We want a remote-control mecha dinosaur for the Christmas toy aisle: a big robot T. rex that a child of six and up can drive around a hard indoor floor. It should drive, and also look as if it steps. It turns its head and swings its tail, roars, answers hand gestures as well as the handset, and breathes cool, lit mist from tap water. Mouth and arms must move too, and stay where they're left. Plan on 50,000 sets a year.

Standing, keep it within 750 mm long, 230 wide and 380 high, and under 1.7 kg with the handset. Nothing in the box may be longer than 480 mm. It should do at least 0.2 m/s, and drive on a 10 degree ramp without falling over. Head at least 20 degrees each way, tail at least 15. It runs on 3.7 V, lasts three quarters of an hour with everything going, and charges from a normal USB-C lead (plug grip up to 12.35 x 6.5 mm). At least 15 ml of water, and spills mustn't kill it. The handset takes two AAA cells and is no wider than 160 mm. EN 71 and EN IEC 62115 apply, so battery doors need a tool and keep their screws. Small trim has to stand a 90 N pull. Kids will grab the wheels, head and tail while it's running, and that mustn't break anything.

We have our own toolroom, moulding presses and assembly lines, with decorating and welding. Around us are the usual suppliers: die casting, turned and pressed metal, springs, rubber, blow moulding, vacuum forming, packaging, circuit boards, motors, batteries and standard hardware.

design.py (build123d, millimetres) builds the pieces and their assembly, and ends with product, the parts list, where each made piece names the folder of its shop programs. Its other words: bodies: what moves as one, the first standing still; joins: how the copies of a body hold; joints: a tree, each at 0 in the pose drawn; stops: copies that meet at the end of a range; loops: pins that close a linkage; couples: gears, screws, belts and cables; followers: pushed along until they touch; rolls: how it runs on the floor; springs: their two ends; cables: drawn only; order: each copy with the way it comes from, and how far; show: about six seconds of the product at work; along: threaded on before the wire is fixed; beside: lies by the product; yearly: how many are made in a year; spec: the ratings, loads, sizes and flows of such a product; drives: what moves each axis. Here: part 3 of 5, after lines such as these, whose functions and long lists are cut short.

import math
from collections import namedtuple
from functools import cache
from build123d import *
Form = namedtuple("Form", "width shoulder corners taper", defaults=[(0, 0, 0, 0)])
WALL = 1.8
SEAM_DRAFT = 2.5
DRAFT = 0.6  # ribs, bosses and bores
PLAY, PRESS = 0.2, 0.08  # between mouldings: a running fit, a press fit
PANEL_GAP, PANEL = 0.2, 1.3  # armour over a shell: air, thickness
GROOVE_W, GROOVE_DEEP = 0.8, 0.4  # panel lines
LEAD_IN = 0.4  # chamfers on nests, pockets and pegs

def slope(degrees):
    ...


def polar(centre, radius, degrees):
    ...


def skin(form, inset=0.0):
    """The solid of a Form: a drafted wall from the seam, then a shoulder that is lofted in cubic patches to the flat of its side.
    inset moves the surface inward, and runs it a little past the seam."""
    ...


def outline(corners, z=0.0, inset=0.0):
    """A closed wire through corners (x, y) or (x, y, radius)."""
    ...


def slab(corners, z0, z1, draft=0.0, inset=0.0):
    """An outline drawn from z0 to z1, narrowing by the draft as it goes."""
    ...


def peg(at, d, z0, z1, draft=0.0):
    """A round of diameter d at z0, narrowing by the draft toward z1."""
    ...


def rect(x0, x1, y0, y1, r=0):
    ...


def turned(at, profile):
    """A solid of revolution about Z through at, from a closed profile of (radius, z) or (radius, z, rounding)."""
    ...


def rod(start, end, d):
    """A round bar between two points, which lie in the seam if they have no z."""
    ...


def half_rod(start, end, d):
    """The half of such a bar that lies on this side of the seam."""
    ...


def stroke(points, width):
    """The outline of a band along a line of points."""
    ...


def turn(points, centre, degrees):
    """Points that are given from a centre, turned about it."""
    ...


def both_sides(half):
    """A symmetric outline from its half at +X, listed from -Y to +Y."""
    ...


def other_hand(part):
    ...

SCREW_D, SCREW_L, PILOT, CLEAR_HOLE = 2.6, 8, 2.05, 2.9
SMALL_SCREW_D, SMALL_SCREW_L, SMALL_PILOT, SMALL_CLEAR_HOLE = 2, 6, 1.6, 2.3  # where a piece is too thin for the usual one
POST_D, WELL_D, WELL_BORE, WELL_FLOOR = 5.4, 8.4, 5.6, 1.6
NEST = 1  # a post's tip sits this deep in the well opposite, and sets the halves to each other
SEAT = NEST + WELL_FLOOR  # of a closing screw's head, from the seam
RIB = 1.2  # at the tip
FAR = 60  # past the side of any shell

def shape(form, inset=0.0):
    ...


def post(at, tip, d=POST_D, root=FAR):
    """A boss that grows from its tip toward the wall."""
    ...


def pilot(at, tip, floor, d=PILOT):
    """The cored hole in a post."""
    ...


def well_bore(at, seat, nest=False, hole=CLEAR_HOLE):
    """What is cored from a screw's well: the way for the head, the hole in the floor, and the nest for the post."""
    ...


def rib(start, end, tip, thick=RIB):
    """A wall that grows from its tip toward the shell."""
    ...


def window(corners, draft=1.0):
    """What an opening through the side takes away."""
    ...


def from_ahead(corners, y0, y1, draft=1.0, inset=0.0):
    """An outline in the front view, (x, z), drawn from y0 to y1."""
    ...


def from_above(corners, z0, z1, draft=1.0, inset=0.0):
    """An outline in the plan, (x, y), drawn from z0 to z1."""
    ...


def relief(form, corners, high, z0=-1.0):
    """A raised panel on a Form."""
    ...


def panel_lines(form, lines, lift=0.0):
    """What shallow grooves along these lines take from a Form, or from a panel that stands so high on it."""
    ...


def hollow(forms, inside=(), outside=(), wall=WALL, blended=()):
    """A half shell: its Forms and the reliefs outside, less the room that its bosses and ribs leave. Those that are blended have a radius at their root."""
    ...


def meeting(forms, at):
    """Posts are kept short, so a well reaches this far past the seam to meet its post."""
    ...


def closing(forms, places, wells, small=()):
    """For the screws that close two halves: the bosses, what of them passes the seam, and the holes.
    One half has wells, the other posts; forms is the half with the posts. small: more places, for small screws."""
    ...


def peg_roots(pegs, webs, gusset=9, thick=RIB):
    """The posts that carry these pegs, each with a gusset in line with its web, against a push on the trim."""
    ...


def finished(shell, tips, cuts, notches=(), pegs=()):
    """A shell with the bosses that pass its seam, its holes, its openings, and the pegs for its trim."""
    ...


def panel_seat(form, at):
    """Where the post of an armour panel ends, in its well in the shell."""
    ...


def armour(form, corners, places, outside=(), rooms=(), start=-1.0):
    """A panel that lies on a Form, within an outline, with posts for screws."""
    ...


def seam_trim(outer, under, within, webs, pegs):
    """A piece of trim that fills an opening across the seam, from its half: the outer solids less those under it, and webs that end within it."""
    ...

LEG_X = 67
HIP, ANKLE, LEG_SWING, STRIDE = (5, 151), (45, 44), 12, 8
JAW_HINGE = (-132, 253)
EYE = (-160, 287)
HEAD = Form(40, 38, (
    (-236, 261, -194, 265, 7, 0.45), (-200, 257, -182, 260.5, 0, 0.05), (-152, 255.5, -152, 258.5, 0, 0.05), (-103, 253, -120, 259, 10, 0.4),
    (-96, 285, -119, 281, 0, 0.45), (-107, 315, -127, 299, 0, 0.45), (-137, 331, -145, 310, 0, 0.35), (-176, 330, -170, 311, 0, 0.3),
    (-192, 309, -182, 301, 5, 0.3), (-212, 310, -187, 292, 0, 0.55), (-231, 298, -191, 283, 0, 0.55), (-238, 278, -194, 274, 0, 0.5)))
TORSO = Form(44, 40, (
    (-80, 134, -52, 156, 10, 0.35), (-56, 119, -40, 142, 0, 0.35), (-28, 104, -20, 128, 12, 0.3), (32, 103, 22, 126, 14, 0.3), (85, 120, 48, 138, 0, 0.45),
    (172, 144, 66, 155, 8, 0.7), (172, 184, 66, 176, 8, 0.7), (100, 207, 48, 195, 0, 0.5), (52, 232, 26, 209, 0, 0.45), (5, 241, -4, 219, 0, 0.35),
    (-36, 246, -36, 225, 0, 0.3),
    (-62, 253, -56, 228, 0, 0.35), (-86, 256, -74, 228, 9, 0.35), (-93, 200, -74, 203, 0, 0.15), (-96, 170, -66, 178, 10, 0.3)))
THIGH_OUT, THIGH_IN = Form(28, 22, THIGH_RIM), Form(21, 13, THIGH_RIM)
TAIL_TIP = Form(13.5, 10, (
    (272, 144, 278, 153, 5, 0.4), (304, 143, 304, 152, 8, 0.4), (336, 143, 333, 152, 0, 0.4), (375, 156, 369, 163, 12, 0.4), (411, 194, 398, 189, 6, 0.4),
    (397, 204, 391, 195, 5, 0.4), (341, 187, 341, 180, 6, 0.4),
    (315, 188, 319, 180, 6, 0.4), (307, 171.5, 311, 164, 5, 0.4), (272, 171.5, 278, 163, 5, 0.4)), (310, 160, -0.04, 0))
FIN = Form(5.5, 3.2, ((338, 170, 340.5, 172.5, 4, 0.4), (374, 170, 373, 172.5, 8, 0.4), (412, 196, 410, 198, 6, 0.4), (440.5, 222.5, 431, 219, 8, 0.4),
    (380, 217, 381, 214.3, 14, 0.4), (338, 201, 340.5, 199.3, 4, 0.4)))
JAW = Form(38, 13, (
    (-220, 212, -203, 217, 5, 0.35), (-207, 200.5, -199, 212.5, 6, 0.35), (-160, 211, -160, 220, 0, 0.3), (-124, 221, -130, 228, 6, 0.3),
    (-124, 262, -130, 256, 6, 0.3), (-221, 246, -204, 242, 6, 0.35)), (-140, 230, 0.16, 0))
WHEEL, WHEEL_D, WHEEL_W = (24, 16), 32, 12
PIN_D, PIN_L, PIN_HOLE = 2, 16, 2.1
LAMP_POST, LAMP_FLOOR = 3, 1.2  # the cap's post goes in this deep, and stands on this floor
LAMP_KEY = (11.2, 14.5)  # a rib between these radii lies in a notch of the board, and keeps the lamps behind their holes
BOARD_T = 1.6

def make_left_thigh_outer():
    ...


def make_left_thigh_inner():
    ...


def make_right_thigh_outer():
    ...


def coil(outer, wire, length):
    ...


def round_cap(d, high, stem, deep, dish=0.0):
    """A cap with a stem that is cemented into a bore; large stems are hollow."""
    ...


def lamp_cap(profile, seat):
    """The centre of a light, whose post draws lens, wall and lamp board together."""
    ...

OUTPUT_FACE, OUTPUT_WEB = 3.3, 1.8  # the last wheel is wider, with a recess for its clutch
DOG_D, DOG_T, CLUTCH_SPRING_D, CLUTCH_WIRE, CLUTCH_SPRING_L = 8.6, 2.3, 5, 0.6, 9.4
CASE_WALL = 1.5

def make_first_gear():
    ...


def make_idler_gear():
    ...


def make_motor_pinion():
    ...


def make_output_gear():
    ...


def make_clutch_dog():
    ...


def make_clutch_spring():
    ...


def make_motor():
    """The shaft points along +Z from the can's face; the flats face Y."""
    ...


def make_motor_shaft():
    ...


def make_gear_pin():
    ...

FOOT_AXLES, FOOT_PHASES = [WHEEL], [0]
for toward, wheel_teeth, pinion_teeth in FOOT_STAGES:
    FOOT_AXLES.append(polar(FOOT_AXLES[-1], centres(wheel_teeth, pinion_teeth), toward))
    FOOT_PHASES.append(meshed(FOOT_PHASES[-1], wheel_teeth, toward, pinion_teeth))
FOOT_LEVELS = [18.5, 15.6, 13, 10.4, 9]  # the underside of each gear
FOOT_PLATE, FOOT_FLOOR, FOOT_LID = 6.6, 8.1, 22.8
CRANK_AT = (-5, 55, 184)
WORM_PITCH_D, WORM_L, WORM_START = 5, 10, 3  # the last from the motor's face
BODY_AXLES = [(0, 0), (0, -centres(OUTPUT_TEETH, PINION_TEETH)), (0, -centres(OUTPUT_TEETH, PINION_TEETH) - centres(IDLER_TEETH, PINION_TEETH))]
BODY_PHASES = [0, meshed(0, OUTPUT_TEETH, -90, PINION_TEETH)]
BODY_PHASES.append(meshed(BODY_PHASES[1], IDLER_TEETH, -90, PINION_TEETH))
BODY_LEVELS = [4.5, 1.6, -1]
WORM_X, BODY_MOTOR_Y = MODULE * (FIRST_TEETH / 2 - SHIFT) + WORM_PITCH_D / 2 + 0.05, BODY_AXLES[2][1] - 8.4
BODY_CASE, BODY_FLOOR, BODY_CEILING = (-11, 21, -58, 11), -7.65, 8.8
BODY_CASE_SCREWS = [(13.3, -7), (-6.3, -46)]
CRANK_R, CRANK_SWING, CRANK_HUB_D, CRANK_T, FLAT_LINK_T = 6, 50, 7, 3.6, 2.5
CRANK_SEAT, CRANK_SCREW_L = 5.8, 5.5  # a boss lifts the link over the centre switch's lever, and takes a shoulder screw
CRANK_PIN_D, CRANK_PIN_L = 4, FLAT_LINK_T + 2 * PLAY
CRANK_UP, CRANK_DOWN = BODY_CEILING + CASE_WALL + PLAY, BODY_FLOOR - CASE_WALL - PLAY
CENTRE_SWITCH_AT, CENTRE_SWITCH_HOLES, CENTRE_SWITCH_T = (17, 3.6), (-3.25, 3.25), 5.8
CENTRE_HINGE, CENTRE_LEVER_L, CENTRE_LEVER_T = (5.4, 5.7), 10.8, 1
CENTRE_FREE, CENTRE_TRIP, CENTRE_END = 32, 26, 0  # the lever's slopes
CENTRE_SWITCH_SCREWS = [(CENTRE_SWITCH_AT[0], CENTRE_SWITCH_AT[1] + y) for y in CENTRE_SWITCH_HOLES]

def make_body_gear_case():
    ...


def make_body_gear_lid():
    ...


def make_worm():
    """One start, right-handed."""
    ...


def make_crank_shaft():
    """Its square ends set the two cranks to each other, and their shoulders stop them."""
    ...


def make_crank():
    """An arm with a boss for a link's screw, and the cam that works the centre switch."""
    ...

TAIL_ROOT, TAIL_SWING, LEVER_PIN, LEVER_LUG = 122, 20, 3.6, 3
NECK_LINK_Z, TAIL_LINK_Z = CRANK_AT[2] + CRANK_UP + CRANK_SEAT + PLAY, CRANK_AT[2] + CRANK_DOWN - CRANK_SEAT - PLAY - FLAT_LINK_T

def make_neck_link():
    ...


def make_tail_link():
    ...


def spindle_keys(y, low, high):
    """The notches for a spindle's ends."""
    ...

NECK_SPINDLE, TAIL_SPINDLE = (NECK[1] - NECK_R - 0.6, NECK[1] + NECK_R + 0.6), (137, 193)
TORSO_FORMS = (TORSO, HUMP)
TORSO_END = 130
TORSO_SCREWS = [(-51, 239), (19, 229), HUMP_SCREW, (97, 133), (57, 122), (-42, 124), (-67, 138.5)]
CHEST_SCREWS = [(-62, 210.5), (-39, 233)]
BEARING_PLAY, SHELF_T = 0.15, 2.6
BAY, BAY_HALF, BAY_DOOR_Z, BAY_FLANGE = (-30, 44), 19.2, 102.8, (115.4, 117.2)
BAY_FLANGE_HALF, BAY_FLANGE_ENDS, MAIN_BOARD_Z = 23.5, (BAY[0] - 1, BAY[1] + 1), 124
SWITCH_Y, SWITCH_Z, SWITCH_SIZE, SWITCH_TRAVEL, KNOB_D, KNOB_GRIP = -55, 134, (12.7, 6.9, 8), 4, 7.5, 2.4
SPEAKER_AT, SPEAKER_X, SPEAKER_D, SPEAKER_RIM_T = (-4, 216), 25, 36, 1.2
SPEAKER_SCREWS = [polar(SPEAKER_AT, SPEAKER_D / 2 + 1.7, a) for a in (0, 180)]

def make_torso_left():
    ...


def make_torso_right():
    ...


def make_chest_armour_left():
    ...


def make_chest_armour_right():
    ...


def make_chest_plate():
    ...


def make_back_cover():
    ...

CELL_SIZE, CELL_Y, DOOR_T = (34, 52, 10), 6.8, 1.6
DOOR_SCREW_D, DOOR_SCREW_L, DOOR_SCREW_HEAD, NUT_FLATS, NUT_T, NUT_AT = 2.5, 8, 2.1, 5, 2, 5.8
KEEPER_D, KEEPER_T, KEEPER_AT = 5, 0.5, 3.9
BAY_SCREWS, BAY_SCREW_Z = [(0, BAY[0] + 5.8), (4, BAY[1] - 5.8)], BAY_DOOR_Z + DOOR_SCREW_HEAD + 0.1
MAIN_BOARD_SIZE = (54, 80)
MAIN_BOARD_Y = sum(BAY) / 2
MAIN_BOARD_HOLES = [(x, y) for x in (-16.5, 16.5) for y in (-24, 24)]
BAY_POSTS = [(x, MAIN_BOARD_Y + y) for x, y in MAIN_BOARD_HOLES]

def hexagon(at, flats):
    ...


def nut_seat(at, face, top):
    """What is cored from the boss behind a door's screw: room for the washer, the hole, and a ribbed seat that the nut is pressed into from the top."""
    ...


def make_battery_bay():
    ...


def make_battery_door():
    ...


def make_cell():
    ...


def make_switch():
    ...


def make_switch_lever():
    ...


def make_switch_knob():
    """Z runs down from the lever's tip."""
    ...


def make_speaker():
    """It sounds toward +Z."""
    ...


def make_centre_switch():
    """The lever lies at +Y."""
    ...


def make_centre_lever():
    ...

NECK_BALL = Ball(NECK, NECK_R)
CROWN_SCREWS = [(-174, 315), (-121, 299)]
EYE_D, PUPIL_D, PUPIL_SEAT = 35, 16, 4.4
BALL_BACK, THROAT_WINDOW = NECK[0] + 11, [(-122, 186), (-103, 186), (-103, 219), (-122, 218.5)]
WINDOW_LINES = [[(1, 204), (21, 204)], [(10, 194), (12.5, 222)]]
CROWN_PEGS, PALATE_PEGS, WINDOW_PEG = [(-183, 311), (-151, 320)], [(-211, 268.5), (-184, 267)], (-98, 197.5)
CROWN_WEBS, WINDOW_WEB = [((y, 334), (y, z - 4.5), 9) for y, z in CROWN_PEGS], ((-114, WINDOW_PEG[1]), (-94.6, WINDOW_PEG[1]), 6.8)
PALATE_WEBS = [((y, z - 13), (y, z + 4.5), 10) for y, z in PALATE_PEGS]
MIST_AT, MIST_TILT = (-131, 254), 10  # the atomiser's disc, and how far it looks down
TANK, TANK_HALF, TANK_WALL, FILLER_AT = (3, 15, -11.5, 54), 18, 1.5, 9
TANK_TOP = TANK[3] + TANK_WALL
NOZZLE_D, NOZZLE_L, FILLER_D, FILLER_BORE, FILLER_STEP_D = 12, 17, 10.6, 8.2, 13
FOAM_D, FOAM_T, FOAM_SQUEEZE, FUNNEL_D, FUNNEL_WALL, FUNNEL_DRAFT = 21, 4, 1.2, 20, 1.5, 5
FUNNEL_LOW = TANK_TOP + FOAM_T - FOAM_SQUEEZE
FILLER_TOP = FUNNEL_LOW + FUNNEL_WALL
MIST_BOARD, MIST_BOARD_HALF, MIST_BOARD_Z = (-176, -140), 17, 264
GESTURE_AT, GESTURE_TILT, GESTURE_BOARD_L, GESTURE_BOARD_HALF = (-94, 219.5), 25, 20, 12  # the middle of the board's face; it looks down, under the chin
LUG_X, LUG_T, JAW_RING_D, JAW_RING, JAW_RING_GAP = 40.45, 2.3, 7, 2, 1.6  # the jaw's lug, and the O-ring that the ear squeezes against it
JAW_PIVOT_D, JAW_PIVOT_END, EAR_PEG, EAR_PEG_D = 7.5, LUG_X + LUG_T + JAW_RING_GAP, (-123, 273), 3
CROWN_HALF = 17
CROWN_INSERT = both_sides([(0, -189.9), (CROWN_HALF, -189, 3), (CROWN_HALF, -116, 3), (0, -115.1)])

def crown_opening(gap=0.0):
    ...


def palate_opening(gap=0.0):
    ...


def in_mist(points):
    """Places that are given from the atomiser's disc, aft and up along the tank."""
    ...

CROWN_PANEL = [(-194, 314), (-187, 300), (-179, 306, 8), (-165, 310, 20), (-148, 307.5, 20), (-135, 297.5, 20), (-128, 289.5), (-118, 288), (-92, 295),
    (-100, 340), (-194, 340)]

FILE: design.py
@cache
def make_crown_panel_left():
    return armour(HEAD, CROWN_PANEL, CROWN_SCREWS, start=CROWN_HALF + PLAY)


def make_crown_panel_right():
    return other_hand(make_crown_panel_left())


def crown_pad(inset):
    sections = [(-184, -143, 13, 316), (-183, -143.5, 12.5, 327.5), (-175, -145.5, 9, 333.5)]  # front, back, half width, height
    return Solid.make_loft([Plane.ZX * outline(both_sides([(w - 3, a), (w, a + 7), (w, b - 5), (w - 2, b)]), z - inset, inset) for a, b, w, z in sections],
        ruled=True)


def funnel(inset):
    """It stands upright, as the mould draws; its floor lies square to the tank."""
    (y, z), = in_mist([(FILLER_AT, FUNNEL_LOW)])
    return upright(peg((0, y), FUNNEL_D - 2 * inset, z - 3, 340, -FUNNEL_DRAFT)) & slab(in_mist(rect(-20, 40, FUNNEL_LOW + inset, 100)), -FAR, FAR)


def make_crown_insert():
    """A band over the crown, with a raised rim, a faceted pad, two horns and the funnel between them. Two pegs far apart keep it from turning,
    and under a finger the funnel comes down on the step of the filler."""
    band, rim = skin(HEAD, -2) & crown_opening(), (skin(HEAD, -2.7) & crown_opening(-0.3)) - from_above(CROWN_INSERT, 340, 307, 2, 2.4)
    horn = Solid.make_loft([Plane.ZX * outline(rect(13.6 - w, 13.6 + w, y0, y1), z) for w, y0, y1, z in ((2.8, -132, -121, 320), (1.5, -128, -123.5, 335))],
        ruled=True)
    (y, z), = in_mist([(FILLER_AT, FUNNEL_LOW + FUNNEL_WALL / 2)])
    outer = [band + rim + crown_pad(0) + horn - skin(HEAD, 0.6), funnel(0) & skin(HEAD, -1)]
    under = [crown_pad(1.6), funnel(FUNNEL_WALL), upright(peg((0, y), FILLER_D + 1.1, z - 3, z + 3, -DRAFT))]
    return seam_trim(outer, under, skin(HEAD, 0.3) + crown_pad(0.3), CROWN_WEBS, CROWN_PEGS)


def tooth(x, y, root, long, d=7.5):
    """In the side view: it stands up from its root, or hangs if long is negative."""
    way = math.copysign(1, long)
    return Plane((y, root, x), (1, 0, 0), (0, way, 0)) * turned((0, 0),
        [(0, -1.2), (d / 2, -1.2), (d / 2 - 0.7, abs(long) * 0.55, 12), (1, abs(long), 1.2), (0, abs(long))])


UPPER_TEETH = [(29.2, -168, 7.5), (28.3, -186, 7.5), (24.5, -204, 5), (16, -219.5, 4)]


def make_palate():
    over = skin(HEAD, -0.6)
    teeth = [tooth(x, y, min(p.Y for p, _ in over.find_intersection_points(Axis((y, 0, x), (0, 1, 0)))), -long, 7) for x, y, long in UPPER_TEETH]
    return seam_trim([over & palate_opening(), *teeth], [skin(HEAD, 1.4)], skin(HEAD, 0.3), PALATE_WEBS, PALATE_PEGS)


def make_throat_window():
    """Dark to the eye, clear to infrared."""
    grid = [from_ahead(stroke(line, GROOVE_W), -104.5, -120, -DRAFT) - shape(NECK_BALL, GROOVE_DEEP) for line in WINDOW_LINES]
    return seam_trim([shape(NECK_BALL) & slab(THROAT_WINDOW, -1, 40, inset=0.1)], [*grid, shape(NECK_BALL, WALL)], shape(NECK_BALL, 0.5), [WINDOW_WEB],
        [WINDOW_PEG])


SENSOR_AT, SLEEVE_L = (0, -5), 21  # the receiver's place on the gesture board


def make_sensor_sleeve():
    """It keeps the lamps' own light off the receiver."""
    with BuildPart() as sleeve:
        add(turned((0, 0), rect(4.25, 4.75, 0, SLEEVE_L)))
    return sleeve.part


def make_eye_lens():
    r, p = EYE_D / 2 - 0.1, PUPIL_D / 2
    with BuildPart() as lens:
        add(turned((0, 0), [(r - 1.5, 0), (r, 0), (r - 0.1, 2.2, 2), (13, 4.7, 22), (p + 0.45, 5.6), (p + 0.4, PUPIL_SEAT), (2.9, PUPIL_SEAT),
            (2.9, PUPIL_SEAT - 1.3), (p + 1.2, PUPIL_SEAT - 1.3), (p + 1.8, 3.8), (12.6, 3.2, 20), (r - 1.6, 1.3)]))
    return lens.part


def make_pupil():
    return lamp_cap([(PUPIL_D / 2, PUPIL_SEAT), (PUPIL_D / 2 - 0.05, 5.6), (4, 6.3, 30), (0, 6.4)], PUPIL_SEAT)


# Ears, which cover the jaw's hinges. The jaw is set by hand: two rings hold it with about 0.3 N m
EAR_D, EAR_X, EAR_FACE, EAR_CAP_D, EAR_CAP_STEM = 28, 40.3, 50, 18, 12
EAR_FIN = [(-139, 262), (-119.5, 256), (-118.5, 281.5, 1), (-126, 282, 1)]
JAW_SHUT, LUG_D, LUG_ARM = 12, 23.4, (232, 280)
EAR_WEB = [(-128.9, 275.6), (-119.9, 271.6)]  # from wall to wall through the peg, which takes the jaw's push on its stops
EAR_PANEL = [(-130.6, 269), (-121.4, 266.5), (-120.8, 279.4), (-125, 279.6)]


def ear_gap(grow=0.0):
    """The jaw's lug swings in this, and its ends stop the jaw."""
    start, end = LUG_ARM[0] - JAW_SHUT - 0.2 - grow, LUG_ARM[1] + 0.2 + grow
    return [JAW_HINGE, *(polar(JAW_HINGE, 20, a) for a in (start, (start + end) / 2, end))]


@cache
def make_ear_left():
    r, floor = EAR_D / 2, JAW_PIVOT_END + WELL_FLOOR
    with BuildPart() as ear:
        add([turned(JAW_HINGE, [(0, EAR_X), (r, EAR_X), (r - 0.3, EAR_FACE, 2), (0, EAR_FACE)]), slab(EAR_FIN, EAR_X, EAR_FACE - 2.6, 3)])
        add([peg(JAW_HINGE, EAR_D - 3.2, EAR_X - 0.1, EAR_FACE - 1.7, 1), slab(EAR_FIN, EAR_X - 0.1, EAR_FACE - 4.2, 3, 1.5)], mode=Mode.SUBTRACT)
        add([post(JAW_HINGE, JAW_PIVOT_END, EAR_CAP_STEM + 2.6, EAR_FACE - 1), post(EAR_PEG, EAR_X - 2.2, EAR_PEG_D, EAR_FACE - 4)])
        add(slab(stroke(EAR_WEB, RIB), EAR_X, EAR_FACE - 4, -DRAFT))
        add(slab(EAR_PANEL, EAR_FACE - 2.6 - GROOVE_DEEP, EAR_FACE - 2.5, -20), mode=Mode.SUBTRACT)
        add([peg(JAW_HINGE, EAR_CAP_STEM, EAR_FACE - 2.6, FAR), peg(JAW_HINGE, EAR_CAP_STEM - 0.6, floor, EAR_FACE, -3), peg(JAW_HINGE, CLEAR_HOLE, 40, FAR)],
            mode=Mode.SUBTRACT)
        add(slab(ear_gap(), EAR_X - 1, LUG_X + LUG_T + PLAY), mode=Mode.SUBTRACT)
    return ear.part


def make_ear_right():
    return other_hand(make_ear_left())


def make_ear_cap():
    with BuildPart() as cap:
        add(round_cap(EAR_CAP_D, 1.9, EAR_CAP_STEM, 2.4))
    return cap.part


def make_jaw_ring():
    with BuildPart() as ring:
        Torus((JAW_RING_D + JAW_RING) / 2, JAW_RING / 2)
    return ring.part


# Jaw
JAW_RIM, JAW_TILT = (-219, 221), 11  # the chin's top edge, from which the rim rises
JAW_SCREWS, LINER_PEGS = [(-202, 211), (-139, 227)], [(-188, 217), (-156, 223)]
LINER_WEBS = [((y, z + 14), (y, z - 4), 10) for y, z in LINER_PEGS]
LOWER_TEETH = [(5.5, -212.5, 5), (15.5, -207.5, 5.5), (21, -195, 10.5), (24, -180, 8), (26.8, -164, 7.5)]


def above_rim(lift=0.0):
    """All that lies above the jaw's rim."""
    return turn(rect(-20, 120, lift, 60), JAW_RIM, JAW_TILT)


def over_jaw(grow=0.0):
    """The rim rises a little from the seam outward, so that the mould's core draws from it."""
    return slab(above_rim(-0.8 - grow), -1, LUG_X + PLAY, SEAM_DRAFT)


@cache
def jaw(right):
    bosses, tips, holes = closing((JAW,), JAW_SCREWS, right)
    pegs = LINER_PEGS if right else []
    with BuildPart() as half:
        add(finished(hollow([JAW], [*bosses, *peg_roots(pegs, LINER_WEBS, 12, 1.5)]), tips, [*holes, over_jaw()], pegs=pegs))
        front, back = (polar(JAW_HINGE, 16.2, a) for a in LUG_ARM)
        add([slab([front, (-142, 233), (-130.5, 234), back, polar(JAW_HINGE, 14.4, LUG_ARM[1])], LUG_X + LUG_T, JAW.width - 1.5, -1),
            slab([JAW_HINGE, front, back], LUG_X, LUG_X + LUG_T), peg(JAW_HINGE, LUG_D, LUG_X, LUG_X + LUG_T)])
        add(peg(JAW_HINGE, JAW_PIVOT_D + PLAY, 39, FAR), mode=Mode.SUBTRACT)
    return half.part


def make_jaw_left():
    return jaw(False)


def make_jaw_right():
    return other_hand(jaw(True))


def tongue(inset):
    plan = lambda w, a, b: both_sides([(w * 0.55, a, 6), (w, a + 18, 25), (w + 3, b, 5)])
    tilted = Plane((*JAW_RIM, 0), (0, 0, 1), (*polar((0, 0), 1, 90 + JAW_TILT), 0))
    return Solid.make_loft([tilted * outline(plan(w, a, b), z, inset) for w, a, b, z in ((16, 17, 80, -1.2 - inset), (11, 24, 76, 3.4 - inset))], ruled=True)


def make_jaw_liner():
    """The floor of the mouth, with the tongue and the lower teeth."""
    rim = lambda y: JAW_RIM[1] + (y - JAW_RIM[0]) * slope(JAW_TILT)
    within = skin(JAW, WALL + PANEL_GAP)
    plate = within & slab(turn(rect(-20, 120, -2.2, -0.6), JAW_RIM, JAW_TILT), -1, JAW.width - 2)
    teeth = [tooth(x, y, rim(y) - 0.6, long, 7) for x, y, long in LOWER_TEETH]
    return seam_trim([plate, tongue(0), *teeth], [tongue(1.6)], within - window(above_rim(2.4)), LINER_WEBS, LINER_PEGS)


# Mist unit: X runs aft from the disc
DISC_D, DISC_T, SEAL_D, SEAL_BORE, SEAL_T, SEAL_SQUEEZE = 16, 0.6, 19.4, 10, 1.9, 0.3
WICK_D, WICK_L, WICK_SPRING_D, WICK_WIRE = 7, 3.5, 6.4, 0.4
SEAL_ROOM = SEAL_T - SEAL_SQUEEZE
BEAD_D, BEAD_H, BEAD_ROOT, BEAD_TIP = 14, 0.6, 1.2, 0.5
NOZZLE_SCREWS, NOZZLE_FLANGE_T, VENT_D = [-13, 13], 2, 0.8
LEAD_SLOT = 1.2  # half the slot for the disc's leads
WELD_RIDGE = 0.4

def upright(part):
    """What is drawn in the plan, (across, aft), set on the tank's axis."""
    return Plane.ZX * part


def ahead(part):
    """What is drawn with Z toward the snout, set on the atomiser's axis."""
    return Plane.ZY * part


def make_tank():
    front, back, low, high = TANK
    with BuildPart() as tank:
        add(from_above(rect(-TANK_HALF, TANK_HALF, front, back, 2), high, low, 0.5))
        add(from_above(rect(TANK_WALL - TANK_HALF, TANK_HALF - TANK_WALL, front + TANK_WALL, back - TANK_WALL, 1), high + 0.1, low + TANK_WALL, 0.5),
            mode=Mode.SUBTRACT)
        add([ahead(peg((0, 0), SEAL_D + 2.9, -front - 1, SEAL_ROOM, DRAFT)),
            *(ahead(peg((x, 0), POST_D, -front - 1.5, SEAL_ROOM, DRAFT)) for x in NOZZLE_SCREWS)])
        add(ahead(slab(rect(-LEAD_SLOT, LEAD_SLOT, 0, SEAL_D), -0.6, 3)), mode=Mode.SUBTRACT)
        add([ahead(peg((0, 0), SEAL_D + 0.2, 3, -SEAL_ROOM, DRAFT)), ahead(peg((0, 0), WICK_D + 0.3, 0, -front - 3, DRAFT)),
            *(ahead(peg((x, 0), SMALL_PILOT, 2, -front - 0.2, DRAFT)) for x in NOZZLE_SCREWS)], mode=Mode.SUBTRACT)
    return tank.part


def make_tank_lid():
    """Two spigots set it in the tank. The ridge round its underside is the energy director, which melts into the tank's rim."""
    front, back, _, high = TANK
    plan, at, inner = rect(-TANK_HALF, TANK_HALF, front, back, 2), (0, FILLER_AT), TANK_WALL + PLAY
    ridge_ = slab(plan, high, high - WELD_RIDGE, 30, TANK_WALL / 2 - WELD_RIDGE * 0.7) - slab(plan, high, high - WELD_RIDGE, -30, TANK_WALL / 2 + WELD_RIDGE * 0.7)
    spigots = [slab(rect(*sorted((s * FILLER_D / 2, s * (TANK_HALF - inner))), front + inner, back - inner, 1), high, high - 1.2, 5) for s in (1, -1)]
    neck = [peg(at, FOAM_D, high, TANK_TOP), peg(at, FILLER_STEP_D, high, FUNNEL_LOW - 0.4, DRAFT), peg(at, FILLER_D, high, FILLER_TOP, DRAFT)]
    with BuildPart() as lid:
        add([upright(solid) for solid in (slab(plan, high, TANK_TOP), ridge_, *spigots, *neck)])
        add(upright(peg(at, FILLER_BORE, FILLER_TOP + 0.1, high - 0.1, -DRAFT)), mode=Mode.SUBTRACT)
    return lid.part


def make_filler_seal():
    with BuildPart() as ring:
        add(turned((0, 0), rect(FILLER_STEP_D / 2, FOAM_D / 2, 0, FOAM_T)))
    return ring.part


def make_filler_plug():
    """Its grip stands out of the funnel, and its vent lets air into the tank as the water is used."""
    r, top = FILLER_BORE / 2, 19
    with BuildPart() as plug:
        add(turned((0, 0), [(2.6, -5), (r - 0.5, -5), (r + 0.2, -4), (r + 0.2, 0), (5.6, 0), (5.5, 1.6), (4.2, 2.6), (3.8, top, 1.2), (VENT_D / 2, top),
            (VENT_D / 2, top - 1.6), (2.1, top - 1.6)]))
    return plug.part


def make_disc_seal():
    """Two of these, face to face, hold the disc. Only the bead on the back is squeezed, and it has room to spread. Silicone of 45 Shore A."""
    back = SEAL_T - BEAD_H
    bead = [((BEAD_D + w) / 2, z) for w, z in ((BEAD_ROOT, back), (BEAD_TIP, SEAL_T), (-BEAD_TIP, SEAL_T), (-BEAD_ROOT, back))]
    with BuildPart() as seal:
        add(turned((0, 0), [(SEAL_BORE / 2, DISC_T / 2), (DISC_D / 2 + 0.05, DISC_T / 2), (DISC_D / 2 + 0.05, 0), (SEAL_D / 2, 0), (SEAL_D / 2, back),
            *bead, (SEAL_BORE / 2, back)]))
        add(slab(rect(-LEAD_SLOT, LEAD_SLOT, 0, SEAL_D), -1, DISC_T / 2), mode=Mode.SUBTRACT)
    return seal.part


def make_atomiser_disc():
    with BuildPart() as disc:
        add(peg((0, 0), DISC_D, -DISC_T / 2, DISC_T / 2))
    return disc.part


def make_wick():
    with BuildPart() as wick:
        add(peg((0, 0), WICK_D, 0, WICK_L))
    return wick.part


WICK_SPRING_L = TANK[1] - TANK_WALL - (TANK[3] - WICK_SPRING_D / 2) * slope(0.5) - DISC_T / 2 - WICK_L - 0.06


def make_wick_spring():
    return coil(WICK_SPRING_D, WICK_WIRE, WICK_SPRING_L)


def make_nozzle():
    """Red and clear, so that the lamps behind it colour the mist. Z runs toward the snout."""
    with BuildPart() as nozzle:
        with BuildSketch(Plane.XY.offset(SEAL_ROOM)):
            Ellipse(NOZZLE_SCREWS[1] + 3.2, SEAL_D / 2 + 1.3)
        extrude(amount=NOZZLE_FLANGE_T)
        add(peg((0, 0), NOZZLE_D, SEAL_ROOM, NOZZLE_L, DRAFT))
        add([peg((0, 0), NOZZLE_D - 2.6, 0, NOZZLE_L + 1, DRAFT), *(peg((x, 0), SMALL_CLEAR_HOLE, 0, 4) for x in NOZZLE_SCREWS)], mode=Mode.SUBTRACT)
    return nozzle.part


TAIL_PIVOTS, TAIL_PEG_D, TAIL_COLLAR_D = (180, 238, 293), 8, 10.4
TAIL_PIN_D, TAIL_PIN_ENDS = POST_D, (135.5, 190.9)  # the first joint parts at a pin, since the tail travels loose in the box
TAIL_BENDS, TAIL_TRAIL = (12.3, 10.8, 13.1), 8  # each segment swings until it meets the rim of the one before; how far it does in a walk
TAIL_BAND_L, TAIL_BAND_T, TAIL_FRAME_X = 16, 1.2, 5  # a band stiffens that rim; frames reach this near the seam
TAIL_SEGMENTS = [  # each: its Form, where it ends, and its screws; two of them stand by the joint, where the next segment pries the halves apart
    (Form(23, 18, ((100, 137.5, 104, 150, 5, 0.4), (215, 135, 211, 148, 5, 0.4), (215, 189.5, 211, 176, 5, 0.4), (100, 192.8, 104, 180, 5, 0.4)),
    (122, 165, 0.025, 0)), (115, 188), [(140, 178), (163.5, 145), (163.5, 182.5)]),
    (Form(20.5, 16, ((160, 139.6, 164, 151, 5, 0.4), (270, 136.5, 266, 148, 5, 0.4), (270, 182, 266, 170.5, 5, 0.4), (160, 187.3, 164, 175, 5, 0.4)),
    (188, 165, 0.015, 0)), (173, 246), [(198, 147), (221.5, 146), (221.5, 176.5)]),
    (Form(17.7, 14, ((218, 141, 222, 151, 5, 0.4), (325, 139.5, 321, 149.5, 5, 0.4), (325, 173.5, 321, 164, 5, 0.4), (218, 181.5, 222, 171, 5, 0.4)),
    (246, 160, 0, 0)), (231, 301), [(256, 170), (276.5, 148.5), (276.5, 169)])]
TAIL_TIP_START, TAIL_TIP_SCREWS, FIN_PEGS, FIN_SCREWS = 286, [(322, 152), (348, 178), (380, 182)], [(348, 178), (380, 182)], [(392, 206)]
TAIL_TIP_NOTCHES = [([(336.5, 183.2), (356, 183.2), (378, 188), (389, 187.5), (399, 186.5), (407, 179), (418, 197), (400, 212), (336.5, 196)],
    FIN.width + 0.25)]
TAIL_BADGE = [(353, 180.5, 1), (364, 172.5, 1), (365, 185.5, 1)]
FIN_LINE = [(345, 190), (346, 196.5), (382, 210.5), (421, 215), (408, 203)]


def seam_crossings(form, y, inset=0.0):
    """The lowest and highest point of a Form's seam at y."""
    z = [p.Y for p, _ in skin(form, inset).find_intersection_points(Axis((y, 0, 0.01), (0, 1, 0)))]
    return min(z), max(z)


def tail_pegs(form, k):
    """The thrust collars and half pegs by which a segment hangs in the one before it, at joint k."""
    y = TAIL_PIVOTS[k]
    (low, high), (floor, roof) = seam_crossings(form, y), seam_crossings(TAIL_SEGMENTS[k][0], y, WALL)
    if not k:
        return [half_rod((y, low + 1), (y, floor + 0.35), TAIL_PIN_D + 3), half_rod((y, high - 1), (y, roof - 0.65), TAIL_PIN_D + 3)]
    return [half_rod((y, low + 1.4), (y, floor + 0.45), TAIL_COLLAR_D), half_rod((y, high - 1.4), (y, roof - 0.65), TAIL_COLLAR_D),
        half_rod((y, low), (y, floor - WALL), TAIL_PEG_D), half_rod((y, high), (y, roof + WALL), TAIL_PEG_D)]


def tail_bearings(k, grow=0.0):
    """The half bores of a segment."""
    pin, peg_ = TAIL_PIN_D + PLAY, TAIL_PEG_D + 2 * BEARING_PLAY
    bores = [[(0, pin)], [(0, pin), (1, peg_)], [(2, peg_)]][k]
    return [half_rod((TAIL_PIVOTS[n], 125), (TAIL_PIVOTS[n], 200), d + 2 * grow) for n, d in bores]


def tail_frames(start, k):
    """Ribs across a segment's side, where it bears on the one before it at joint k: at its front, and under that one's rim."""
    return [rib((y, 120), (y, 210), TAIL_FRAME_X) for y in (start + 2.2, TAIL_SEGMENTS[k][1][1])]


def make_tail_pin():
    """A coin in its head holds it while its screw is turned."""
    r, long = TAIL_PIN_D / 2, TAIL_PIN_ENDS[1] - TAIL_PIN_ENDS[0]
    with BuildPart() as pin:
        add(turned((0, 0), [(0, 0), (r - 0.4, 0), (r, 0.6), (r, 8), (1.8, 11), (1.8, long - 10), (r, long - 7), (r, long), (4.3, long), (4.3, long + 2, 1),
            (0, long + 2)]))
        add([pilot((0, 0), 0, 7), slab(rect(-5, 5, -0.8, 0.8), long + 1, long + 3)], mode=Mode.SUBTRACT)
    return pin.part


def tail_notches(k):
    return [] if k else spindle_keys(TAIL_ROOT, *TAIL_SPINDLE)


@cache
def tail_segment(k, right):
    form, (start, end), screws = TAIL_SEGMENTS[k]
    bosses, tips, holes = closing((form,), screws, right)
    middle = (start + end) / 2 + 6
    trim = [relief(form, [(middle - 16, 156, 2), (middle + 14, 153, 2), (middle + 18, 170, 2), (middle - 10, 172, 2)], 0.7),
        *(tail_pegs(form, k - 1) if k else [])]
    low, high = seam_crossings(form, end - TAIL_BAND_L / 2)
    trim += [relief(form, rect(end - TAIL_BAND_L, end + 2, low + 1.5, high - 1.5, 2), TAIL_BAND_T)]
    if k:
        bosses += tail_frames(start, k - 1)
    else:
        bosses += [slab(rect(start - 5, TORSO_END + 6, 120, 210), 9, FAR, -DRAFT) - skin(form, WALL + TAIL_BAND_T)]  # a thicker wall where it meets its stop
    ends = [window(rect(start - 30, start, 120, 210)), window(rect(end, end + 40, 120, 210))]
    return finished(hollow([form], bosses, trim), tips, [*holes, *ends, *tail_bearings(k)], tail_notches(k))


def make_tail_root_left():
    return tail_segment(0, False)


def make_tail_root_right():
    return other_hand(tail_segment(0, True))


def make_tail_middle_left():
    return tail_segment(1, False)


def make_tail_middle_right():
    return other_hand(tail_segment(1, True))


def make_tail_end_left():
    return tail_segment(2, False)


def make_tail_end_right():
    return other_hand(tail_segment(2, True))


@cache
def tail_tip(right):
    bosses, tips, holes = closing((TAIL_TIP,), TAIL_TIP_SCREWS, right)
    holes += [window(rect(260, TAIL_TIP_START, 120, 210)), slab(TAIL_BADGE, 5, FAR, -DRAFT) - skin(TAIL_TIP, 0.6)]
    return finished(hollow([TAIL_TIP], [*bosses, *tail_frames(TAIL_TIP_START, 2)], tail_pegs(TAIL_TIP, 2)), tips, holes, TAIL_TIP_NOTCHES)


def make_tail_tip_left():
    return tail_tip(False)


def make_tail_tip_right():
    return other_hand(tail_tip(True))


@cache
def fin(right):
    """It hangs on the bosses of two of the tip's screws."""
    bosses, tips, holes = closing((FIN,), [], right, FIN_SCREWS)
    return finished(hollow([FIN], bosses), tips, [*holes, *panel_lines(FIN, [FIN_LINE]), *(peg(at, (WELL_D if right else POST_D) + 0.4, 1, FAR) for at in FIN_PEGS)])


def make_fin_left():
    return fin(False)


def make_fin_right():
    return other_hand(fin(True))


# Handset: X to the right, Y away from the player
HANDSET_AT, HANDSET_TURN, HANDSET_TOP, HANDSET_DEEP = (-205, -80), 5, 10, 19.5
HANDSET = both_sides([(27, -29), (36, -46.5, 4), (48, -48, 5), (60, -41, 4), (64.5, -20, 20), (64, 6), (69, 10, 3), (72.5, 25, 3), (49, 43, 3), (35.5, 33.5),
    (32, 36.5, 2)])
HANDLE_HOLE = [(37, -30, 1), (40.5, -39.5, 1), (53, -36, 1), (56, -20, 1), (51, -20, 1)]
HANDSET_PANEL = both_sides([(6, -26.3), (9.4, -21.7), (19.5, -21.5), (27, -17.2), (36, -26.6), (46, -19.5), (34, 31), (30, 31), (29.5, 25), (22, 16.1)])
HANDSET_SCREWS, HANDSET_PANEL_SCREWS = [(s * x, y) for s in (1, -1) for x, y in ((62.5, 23.5), (38, -22))], [(-34.5, 3.5), (0, -4.5), (34.5, 3.5)]
HANDSET_BOARD, HANDSET_BOARD_Z, HANDSET_LAMP = both_sides([(26, -23.5, 2), (47, -8.5, 2), (59.5, -8, 2), (59.5, 14, 2), (52, 28, 2), (30, 30, 2)]), 1, (0, 26)
KEY_SHAPES = {"small": rect(-4.8, 4.8, -2.8, 2.8, 1), "long": rect(-9.5, 9.5, -2.9, 2.9, 1), "play": both_sides([(4.5, -5, 1), (6.5, -2, 1), (2, 5.5, 1)]),
    "wing": both_sides([(0, -7.6, 1), (4.3, -2.6, 1), (4.3, 2.6, 1), (0, 7.6, 1)])}
KEYS = [("small", (0, 5.2)), ("play", (0, -18))] + [(kind, (s * x, y)) for s in (1, -1) for kind, x, y in (
    ("long", 18.6, 8.6), ("small", 13.3, -0.5), ("small", 26.5, -0.5), ("small", 13.3, -9.6), ("small", 29.2, -9.6), ("wing", 48.6, 22.4), ("wing", 56.5, 11.5),
    ("wing", 45.7, 7.5), ("wing", 53.5, -3))]
HANDSET_GATE = (-20, -18)  # where the halves are fed; a pocket in the panel clears the stub
KEY_MAT_T, KEY_SWITCH_H, HANDSET_PANEL_T = 0.8, 2.1, 1.5
HOLDER, HOLDER_Y, HOLDER_Z, AAA_PITCH, AAA_L = (52, 24.5, 12), 5, -3.5, 11.5, 44.3
HANDSET_DOOR, HANDSET_DOOR_SCREWS = rect(-37, 37, HOLDER_Y - 14, HOLDER_Y + 14, 3), [(-31.5, HOLDER_Y), (31.5, HOLDER_Y)]
HOLDER_POCKET = rect(-HOLDER[0] / 2, HOLDER[0] / 2, HOLDER_Y - HOLDER[1] / 2, HOLDER_Y + HOLDER[1] / 2, 1)
HANDSET_DOOR_Z = HOLDER_Z - HOLDER[2] - 0.1
HANDSET_SCREW_Z = HANDSET_DOOR_Z - DOOR_T
HANDSET_NUT_TOP = HANDSET_SCREW_Z + NUT_AT + NUT_T + 0.8
HOLDER_LEAD, HOLDER_LEAD_HOLE = (4 - HOLDER[0] / 2, HOLDER_Y), 6.5  # the lead's plug passes through
WING_BUMPER = [(37.5, 31.9), (49, 39.6), (69.5, 24), (67, 12.5), (63.8, 12.5), (65.3, 22.4), (49, 35), (39.6, 28.8)]
PANEL_LINES = [[(-32.5, 13.6), (32.5, 13.6)], [(-37, -14.6), (-10, -14.6)], [(10, -14.6), (37, -14.6)]]
PANEL_CORNER = [(25, 16), (32, 16), (30.6, 22.4)]


def key_outlines(kinds=KEY_SHAPES):
    return [turn(KEY_SHAPES[kind], at, 0) for kind, at in KEYS if kind in kinds]


def handle_holes():
    return [HANDLE_HOLE, [(-x, y, r) for x, y, r in HANDLE_HOLE]]


def handset_body(face, inset=0.0):
    """One half, solid, from the seam to that face, with a bevel round it."""
    way, bevel = math.copysign(1, face), 2
    sections = [(-0.5 * way if inset else 0, 0), (face - way * (bevel + inset / 2), 0.3), (face - way * inset, 0.3 + bevel - inset / 2)]
    with BuildPart() as body:
        add(Solid.make_loft([outline(HANDSET, z, inset + more) for z, more in sections], ruled=True))
        add([slab(hole, -way, face + way, -1, -inset) for hole in handle_holes()], mode=Mode.SUBTRACT)
    return body.part


def make_handset_top():
    roof = HANDSET_TOP - WALL
    with BuildPart() as top:
        add(handset_body(HANDSET_TOP))
        add(handset_body(HANDSET_TOP, WALL), mode=Mode.SUBTRACT)
        add([post(at, -NEST, root=roof + 0.5) for at in HANDSET_SCREWS])
        add([*(pilot(at, -NEST, roof - 0.3) for at in HANDSET_SCREWS), *(slab(key, roof - 0.1, 12, inset=-0.25) for key in key_outlines())], mode=Mode.SUBTRACT)
        add([*(peg(at, POST_D + 0.4, roof - 0.1, 12) for at in HANDSET_PANEL_SCREWS), peg(HANDSET_LAMP, 4, roof - 0.1, 12)], mode=Mode.SUBTRACT)
        add(slab(both_sides([(14, 18.5), (23.5, 33)]), HANDSET_TOP - 0.6, 12, -20), mode=Mode.SUBTRACT)
        add([slab([(s * x, y) for x, y in WING_BUMPER], HANDSET_TOP - 0.1, HANDSET_TOP + 0.8, 30) for s in (1, -1)])
    return top.part


def make_handset_bottom():
    pocket, floor = HOLDER_POCKET, WALL - HANDSET_DEEP
    with BuildPart() as room:
        add(handset_body(-HANDSET_DEEP, WALL))
        add([slab(pocket, HOLDER_Z + 1.6, -FAR / 2, -DRAFT, -1.7), slab(HANDSET_DOOR, HANDSET_DOOR_Z + 1.6, -FAR / 2, -DRAFT, -1.7)], mode=Mode.SUBTRACT)
        add([*(post(at, 0, WELL_D, -FAR / 2) for at in HANDSET_SCREWS), *(post(at, HANDSET_NUT_TOP, WELL_D, floor) for at in HANDSET_DOOR_SCREWS)],
            mode=Mode.SUBTRACT)
    with BuildPart() as bottom:
        add(handset_body(-HANDSET_DEEP))
        add(room.part, mode=Mode.SUBTRACT)
        add([slab(pocket, HOLDER_Z + 0.1, -FAR / 2, -DRAFT, -0.15), slab(HANDSET_DOOR, HANDSET_DOOR_Z, -FAR / 2, -DRAFT, -0.2)], mode=Mode.SUBTRACT)
        add([*(other_hand(well_bore(at, SEAT, nest=True)) for at in HANDSET_SCREWS),
            *(hole for at in HANDSET_DOOR_SCREWS for hole in nut_seat(at, HANDSET_SCREW_Z, HANDSET_NUT_TOP))], mode=Mode.SUBTRACT)
        add(peg(HOLDER_LEAD, HOLDER_LEAD_HOLE, HOLDER_Z, 0), mode=Mode.SUBTRACT)
    return bottom.part


def make_handset_panel():
    top, board = HANDSET_TOP + HANDSET_PANEL_T, HANDSET_BOARD_Z + BOARD_T
    rail = [(45.3, -19), (33.6, 30.4), (30.6, 30.4), (40, -18)]
    with BuildPart() as panel:
        add(slab(HANDSET_PANEL, HANDSET_TOP, top, 6))
        add([slab([(s * x, y) for x, y in rail], top - 0.1, top + 1.4, 30) for s in (1, -1)])
        add(slab(turn(KEY_SHAPES["play"], KEYS[1][1], 0), top - 0.1, top + 0.8, 20, -2.2))
        add([post(at, board, root=HANDSET_TOP) for at in HANDSET_PANEL_SCREWS])
        add([*(pilot(at, board, HANDSET_TOP) for at in HANDSET_PANEL_SCREWS),
            *(slab(key, 9, 14, inset=-0.25) for key in key_outlines(("small", "long", "play")))], mode=Mode.SUBTRACT)
        sunk = [*(stroke(line, GROOVE_W) for line in PANEL_LINES), *([(s * x, y) for x, y in PANEL_CORNER] for s in (1, -1))]
        add([slab(field, top - GROOVE_DEEP, top + 0.01, -10) for field in sunk], mode=Mode.SUBTRACT)
        add(peg(HANDSET_GATE, 3, HANDSET_TOP - 0.1, HANDSET_TOP + 0.6, 10), mode=Mode.SUBTRACT)
    return panel.part


def make_key_mat():
    """Three sleeves stand on the board, and each key has a stem over its switch."""
    roof, board = HANDSET_TOP - WALL, HANDSET_BOARD_Z + BOARD_T
    sheet = both_sides([(8, -21, 2), (33, -14.5, 2), (54, -7, 2), (57, 12, 2), (48, 24, 2), (36, 14, 2)])
    with BuildPart() as mat:
        add([slab(sheet, roof - KEY_MAT_T, roof), *(slab(key, roof - KEY_MAT_T, roof, inset=-1.1) for key in key_outlines())])
        for (kind, at), key in zip(KEYS, key_outlines()):
            add([slab(key, roof, HANDSET_TOP + (2 if kind == "wing" else 2.9), 2), peg(at, 3.4, roof - KEY_MAT_T, board + KEY_SWITCH_H + PLAY, 3)])
        add([peg(at, POST_D + 2.6, roof, board, 1) for at in HANDSET_PANEL_SCREWS])
        add([peg(at, POST_D + 0.3, 0, 12) for at in HANDSET_PANEL_SCREWS], mode=Mode.SUBTRACT)
    return mat.part


def make_handset_door():
    with BuildPart() as door:
        add(slab(HANDSET_DOOR, HANDSET_SCREW_Z, HANDSET_DOOR_Z))
        add([peg(at, CLEAR_HOLE, -FAR, 0) for at in HANDSET_DOOR_SCREWS], mode=Mode.SUBTRACT)
    return door.part


def make_cell_holder():
    """With its contacts: a plate at each end of each cell."""
    long, wide, high = HOLDER
    with BuildPart() as holder:
        add(slab(rect(-long / 2, long / 2, -wide / 2, wide / 2, 1), 0, high))
        add([slab(rect(1.5 - long / 2, long / 2 - 1.5, 1.1 - wide / 2, wide / 2 - 1.1), 1.5, high + 1), slab(rect(-13, 13, -wide, wide), 6.2, high + 1)],
            mode=Mode.SUBTRACT)
        add(slab(rect(1.5 - long / 2, long / 2 - 1.5, -0.55, 0.55), 1.5, 4.5))
        add([rod((s * AAA_L / 2, y * AAA_PITCH / 2, high / 2 + 0.7), (s * (long / 2 - 1), y * AAA_PITCH / 2, high / 2 + 0.7), 6 if s != y else 3.4)
            for s in (1, -1) for y in (1, -1)])
    return holder.part


def make_aaa_cell():
    with BuildPart() as cell:
        add(turned((0, 0), [(0, 0), (5.15, 0, 0.5), (5.15, AAA_L - 1.2, 0.5), (1.85, AAA_L - 1.2), (1.85, AAA_L), (0, AAA_L)]))
    return cell.part


# Bare circuit boards
LAMP_BOARD_D = 28
LAMP_PLUG, GESTURE_PLUG, HANDSET_PLUG = (0, -8.5), (0, 5.5), (-36, 23)
FEED_PLUG, DISC_PLUG, EYE_PLUG, SENSOR_PLUG = (6, 4), (10, 13), (11, -14), (-9, 4)  # on the mist board


def board(corners, holes=()):
    with BuildPart() as bare:
        add(slab(corners, 0, BOARD_T))
        for at in holes:
            add(peg(at, CLEAR_HOLE, -1, 3), mode=Mode.SUBTRACT)
    return bare.part


def centred(wide, long):
    return rect(-wide / 2, wide / 2, -long / 2, long / 2, 1)


MAIN_BOARD_EDGE = centred(*MAIN_BOARD_SIZE)
MIST_BOARD_EDGE = centred(2 * MIST_BOARD_HALF, MIST_BOARD[1] - MIST_BOARD[0])
GESTURE_BOARD_EDGE = centred(2 * GESTURE_BOARD_HALF, GESTURE_BOARD_L)
LAMP_BOARD_TOP, LAMP_NOTCH = LAMP_BOARD_D / 2 * math.cos(math.radians(22.5)), RIB / 2 + PLAY
LAMP_BOARD_EDGE = both_sides([*(polar((0, 0), LAMP_BOARD_D / 2, a) for a in (-67.5, -22.5, 22.5, 67.5)), (LAMP_NOTCH + LEAD_IN, LAMP_BOARD_TOP),
    (LAMP_NOTCH, LAMP_BOARD_TOP - LEAD_IN), (LAMP_NOTCH, LAMP_KEY[0] - 0.6, 0.6)])


def make_main_board():
    return board(MAIN_BOARD_EDGE, MAIN_BOARD_HOLES)


def make_mist_board():
    return board(MIST_BOARD_EDGE)


def make_gesture_board():
    return board(GESTURE_BOARD_EDGE)


def make_lamp_board():
    return board(LAMP_BOARD_EDGE, [(0, 0)])


def make_handset_board():
    return board(HANDSET_BOARD, HANDSET_PANEL_SCREWS)


def tapping_screw(length, flange=0.0, d=SCREW_D):
    """A pan head with a cross recess; some have a washer formed on it."""
    r, head, high = d / 2, 0.94 * d, 0.83 * d
    collar_ = [(flange / 2, 0), (flange / 2, 0.6), (head, 0.6)] if flange else [(head, 0)]
    with BuildPart() as screw:
        add(turned((0, 0), [(0, -length), (0.1 * d, -length), (r, 0.8 * d - length), (r, 0), *collar_, (head, 0.58 * high), (0.64 * d, high), (0, high)]))
        add([slab(turn(rect(-r, r, -0.115 * d, 0.115 * d), (0, 0), a), high + 0.1, high / 2, 8) for a in (0, 90)], mode=Mode.SUBTRACT)
    return screw.part


WASHER_SCREW_L, SWITCH_SCREW = 6, (SMALL_SCREW_D, 10)


def make_screw():
    return tapping_screw(SCREW_L)


def make_small_screw():
    return tapping_screw(SMALL_SCREW_L, d=SMALL_SCREW_D)


def make_switch_screw():
    return tapping_screw(SWITCH_SCREW[1], d=SWITCH_SCREW[0])


def make_washer_screw():
    return tapping_screw(WASHER_SCREW_L, 7)


def make_crank_screw():
    """Its shoulder is the crank's pin."""
    with BuildPart() as screw:
        add(tapping_screw(CRANK_PIN_L + CRANK_SCREW_L, 7))
        add(turned((0, 0), [(0, -CRANK_PIN_L), (CRANK_PIN_D / 2 - 0.2, -CRANK_PIN_L), (CRANK_PIN_D / 2, 0.2 - CRANK_PIN_L), (CRANK_PIN_D / 2, 0), (0, 0)]))
    return screw.part


def make_door_screw():
    r = DOOR_SCREW_D / 2
    with BuildPart() as screw:  # ISO 7045 M2.5
        add(turned((0, 0), [(0, -DOOR_SCREW_L), (r - 0.3, -DOOR_SCREW_L), (r, 0.3 - DOOR_SCREW_L), (r, 0), (2.5, 0), (2.5, 0.9), (1.45, DOOR_SCREW_HEAD),
            (0, DOOR_SCREW_HEAD)]))
        add([slab(turn(rect(-r, r, -0.3, 0.3), (0, 0), a), DOOR_SCREW_HEAD + 0.1, 1, 8) for a in (0, 90)], mode=Mode.SUBTRACT)
    return screw.part


def make_door_nut():
    with BuildPart() as nut:  # ISO 4032 M2.5
        add(slab(hexagon((0, 0), NUT_FLATS), 0, NUT_T))
        add(peg((0, 0), DOOR_SCREW_D, -1, NUT_T + 1), mode=Mode.SUBTRACT)
    return nut.part


def make_retaining_washer():
    with BuildPart() as washer:
        add(turned((0, 0), rect(DOOR_SCREW_D / 2, KEEPER_D / 2, 0, KEEPER_T)))
    return washer.part


# Where things go. Copies are numbered left first
SIDES = (1, -1)
WORM_PHASE = 138


def seam(x=0.0):
    """The side view, on a seam."""
    return Location(Plane.YZ.offset(x))


def facing(x, at, way, spin=0.0):
    """For a round piece whose Z points to the left (way 1) or the right."""
    return Location(Plane((x, *at), (0, way, 0), (way, 0, 0))) * Rot(0, 0, way * spin)


def closing_screws(forms, places, x=0.0, way=-1):
    return [facing(x + way * (SEAT - meeting(forms, at)), at, way) for at in places]


def limb_screws(forms, places, x=LEG_X):
    """They go in from the inner side."""
    return [place for s in SIDES for place in closing_screws(forms, places, s * x, -s)]


def panel_screws(form, places, x, way):
    return [facing(x + way * (panel_seat(form, at) - WELL_FLOOR), at, -way) for at in places]


def in_feet(at, z, spin=0.0):
    return [facing(s * LEG_X + z, at, 1, spin) for s in SIDES]


def in_body_case(at, z, spin=0.0):
    return Pos(CRANK_AT) * Pos(*at, z) * Rot(0, 0, spin)


if __name__ == "__main__":
    screw, small_screw, washer_screw, pin = make_screw(), make_small_screw(), make_washer_screw(), make_gear_pin()
    left_leg, right_leg, legs, flip = seam(LEG_X), seam(-LEG_X), [seam(s * LEG_X) for s in SIDES], Rot(180, 0, 0)
    hip_face, lamp_seat_in = LEG_X + THIGH_OUT.width, LAMP_POST + LAMP_FLOOR + BOARD_T
    lamps = [(s * hip_face, HIP, s) for s in SIDES] + [(s * HEAD.width, EYE, s) for s in SIDES]
    body_motor = in_body_case((WORM_X, BODY_MOTOR_Y), 0) * Rot(-90, 0, 0)
    motors = [*in_feet(FOOT_AXLES[4], FOOT_PLATE, 90), body_motor]
    outputs = [*in_feet(WHEEL, FOOT_LEVELS[0]), in_body_case((0, 0), BODY_LEVELS[0])]
    cranks = [in_body_case((0, 0), CRANK_UP), in_body_case((0, 0), CRANK_DOWN) * flip]
    centre_switch = in_body_case(CENTRE_SWITCH_AT, BODY_CEILING + CASE_WALL, 90)
    switch = Pos(0, SWITCH_Y, SWITCH_Z) * flip
    mist = seam() * Pos(*MIST_AT) * Rot(0, 0, MIST_TILT)
    spray = mist * Location(Plane.ZY)
    gesture = Pos(0, *GESTURE_AT) * Rot(90 + GESTURE_TILT, 0, 0) * Pos(0, 0, -BOARD_T)
    tail_pin = Pos(0, TAIL_PIVOTS[0], TAIL_PIN_ENDS[0])
    handset = Pos(*HANDSET_AT, HANDSET_DEEP) * Rot(0, 0, HANDSET_TURN)
    holder = handset * Pos(0, HOLDER_Y, HOLDER_Z) * flip
    door_screw = make_door_screw()
    door_screws = [*(Pos(*at, BAY_SCREW_Z) for at in BAY_SCREWS), *(handset * Pos(*at, HANDSET_SCREW_Z) for at in HANDSET_DOOR_SCREWS)]
    assembly = Compound(children=[
        seam() * make_torso_right(),  # Torso right-1
        seam() * make_torso_left(),  # Torso left-1
        *[place * screw for place in closing_screws(TORSO_FORMS, TORSO_SCREWS)],  # Torso screw
        seam() * make_chest_armour_left(),  # Chest armour left-1
        seam() * make_chest_armour_right(),  # Chest armour right-1
        *[place * screw for s in SIDES for place in panel_screws(TORSO, CHEST_SCREWS, 0, s)],  # Chest screw
        seam() * make_chest_plate(),  # Chest plate-1
        seam() * make_back_cover(),  # Back cover-1
        Location() * make_battery_bay(),  # Battery bay-1
        Location() * make_battery_door(),  # Battery door-1
        *[place * flip * door_screw for place in door_screws[:2]],  # Door screw
        *[place * Pos(0, 0, KEEPER_AT) * part for part in [make_retaining_washer()] for place in door_screws],  # Retaining washer
        *[place * Pos(0, 0, NUT_AT) * part for part in [make_door_nut()] for place in door_screws],  # Door nut
        Pos(0, CELL_Y, BAY_DOOR_Z + DOOR_T) * Rot(0, 0, 180) * make_cell(),  # Cell-1
        Pos(0, MAIN_BOARD_Y, MAIN_BOARD_Z) * make_main_board(),  # Main board-1
        *[Pos(*at, MAIN_BOARD_Z + BOARD_T) * screw for at in BAY_POSTS],  # Board screw
        switch * make_switch(),  # Power switch-1
        switch * Pos(-SWITCH_TRAVEL / 2, 0) * make_switch_lever(),  # Power switch lever-1
        switch * Pos(-SWITCH_TRAVEL / 2, 0, SWITCH_SIZE[2] + 4) * make_switch_knob(),  # Switch knob-1
        facing(-SPEAKER_X, SPEAKER_AT, -1) * make_speaker(),  # Speaker-1
        *[facing(SPEAKER_RIM_T - SPEAKER_X, at, 1) * washer_screw for at in SPEAKER_SCREWS],  # Speaker screw

        Pos(CRANK_AT) * make_body_gear_case(),  # Body gear case-1
        Pos(CRANK_AT) * make_body_gear_lid(),  # Body gear lid-1
        *[in_body_case(at, SEAT) * screw for at in BODY_CASE_SCREWS],  # Body case screw
        *[place * part for part in [make_motor()] for place in motors],  # Motor
        *[place * part for part in [make_motor_shaft()] for place in motors],  # Motor shaft
        *[place * part for part in [make_motor_pinion()] for place in in_feet(FOOT_AXLES[4], FOOT_LEVELS[4], FOOT_PHASES[4])],  # Motor pinion
        body_motor * Pos(0, 0, WORM_START) * Rot(0, 0, WORM_PHASE) * make_worm(),  # Worm-1
        *[place * part for part in [make_first_gear()] for place in (*in_feet(FOOT_AXLES[3], FOOT_LEVELS[3], FOOT_PHASES[3]), in_body_case(BODY_AXLES[2], BODY_LEVELS[2], BODY_PHASES[2]))],  # First gear
        *[place * part for part in [make_idler_gear()] for place in (*in_feet(FOOT_AXLES[2], FOOT_LEVELS[2], FOOT_PHASES[2]), *in_feet(FOOT_AXLES[1], FOOT_LEVELS[1], FOOT_PHASES[1]), in_body_case(BODY_AXLES[1], BODY_LEVELS[1], BODY_PHASES[1]))],  # Idler gear
        *[place * part for part in [make_output_gear()] for place in outputs],  # Output gear
        *[place * Pos(0, 0, OUTPUT_WEB) * part for part in [make_clutch_dog()] for place in outputs],  # Clutch dog
        *[place * Pos(0, 0, -CLUTCH_SPRING_L) * part for part in [make_clutch_spring()] for place in outputs],  # Clutch spring

        *[facing(s * LEG_X + FOOT_FLOOR - 0.5, at, 1) * pin for s in SIDES for at in FOOT_AXLES[1:4]],  # Foot gear pin
        *[in_body_case(at, BODY_CEILING + 0.5 - PIN_L) * pin for at in BODY_AXLES[1:]],  # Body gear pin
        Pos(CRANK_AT) * make_crank_shaft(),  # Crank shaft-1
        *[place * part for part in [make_crank()] for place in cranks],  # Crank
        *[place * Pos(-CRANK_R, 0, CRANK_SEAT + CRANK_PIN_L) * part for part in [make_crank_screw()] for place in cranks],  # Crank screw
        centre_switch * make_centre_switch(),  # Centre switch-1
        centre_switch * Pos(*CENTRE_HINGE) * Rot(0, 0, -CENTRE_TRIP) * make_centre_lever(),  # Centre switch lever-1
        *[in_body_case(at, BODY_CEILING + CASE_WALL + CENTRE_SWITCH_T) * part for part in [make_switch_screw()] for at in CENTRE_SWITCH_SCREWS],  # Switch screw
        Pos(0, 0, NECK_LINK_Z) * make_neck_link(),  # Neck link-1
        Pos(0, 0, TAIL_LINK_Z) * make_tail_link(),  # Tail link-1

        left_leg * make_left_thigh_outer(),  # Left thigh outer-1
        left_leg * make_left_thigh_inner(),  # Left thigh inner-1
        right_leg * make_right_thigh_outer(),  # Right thigh outer-1
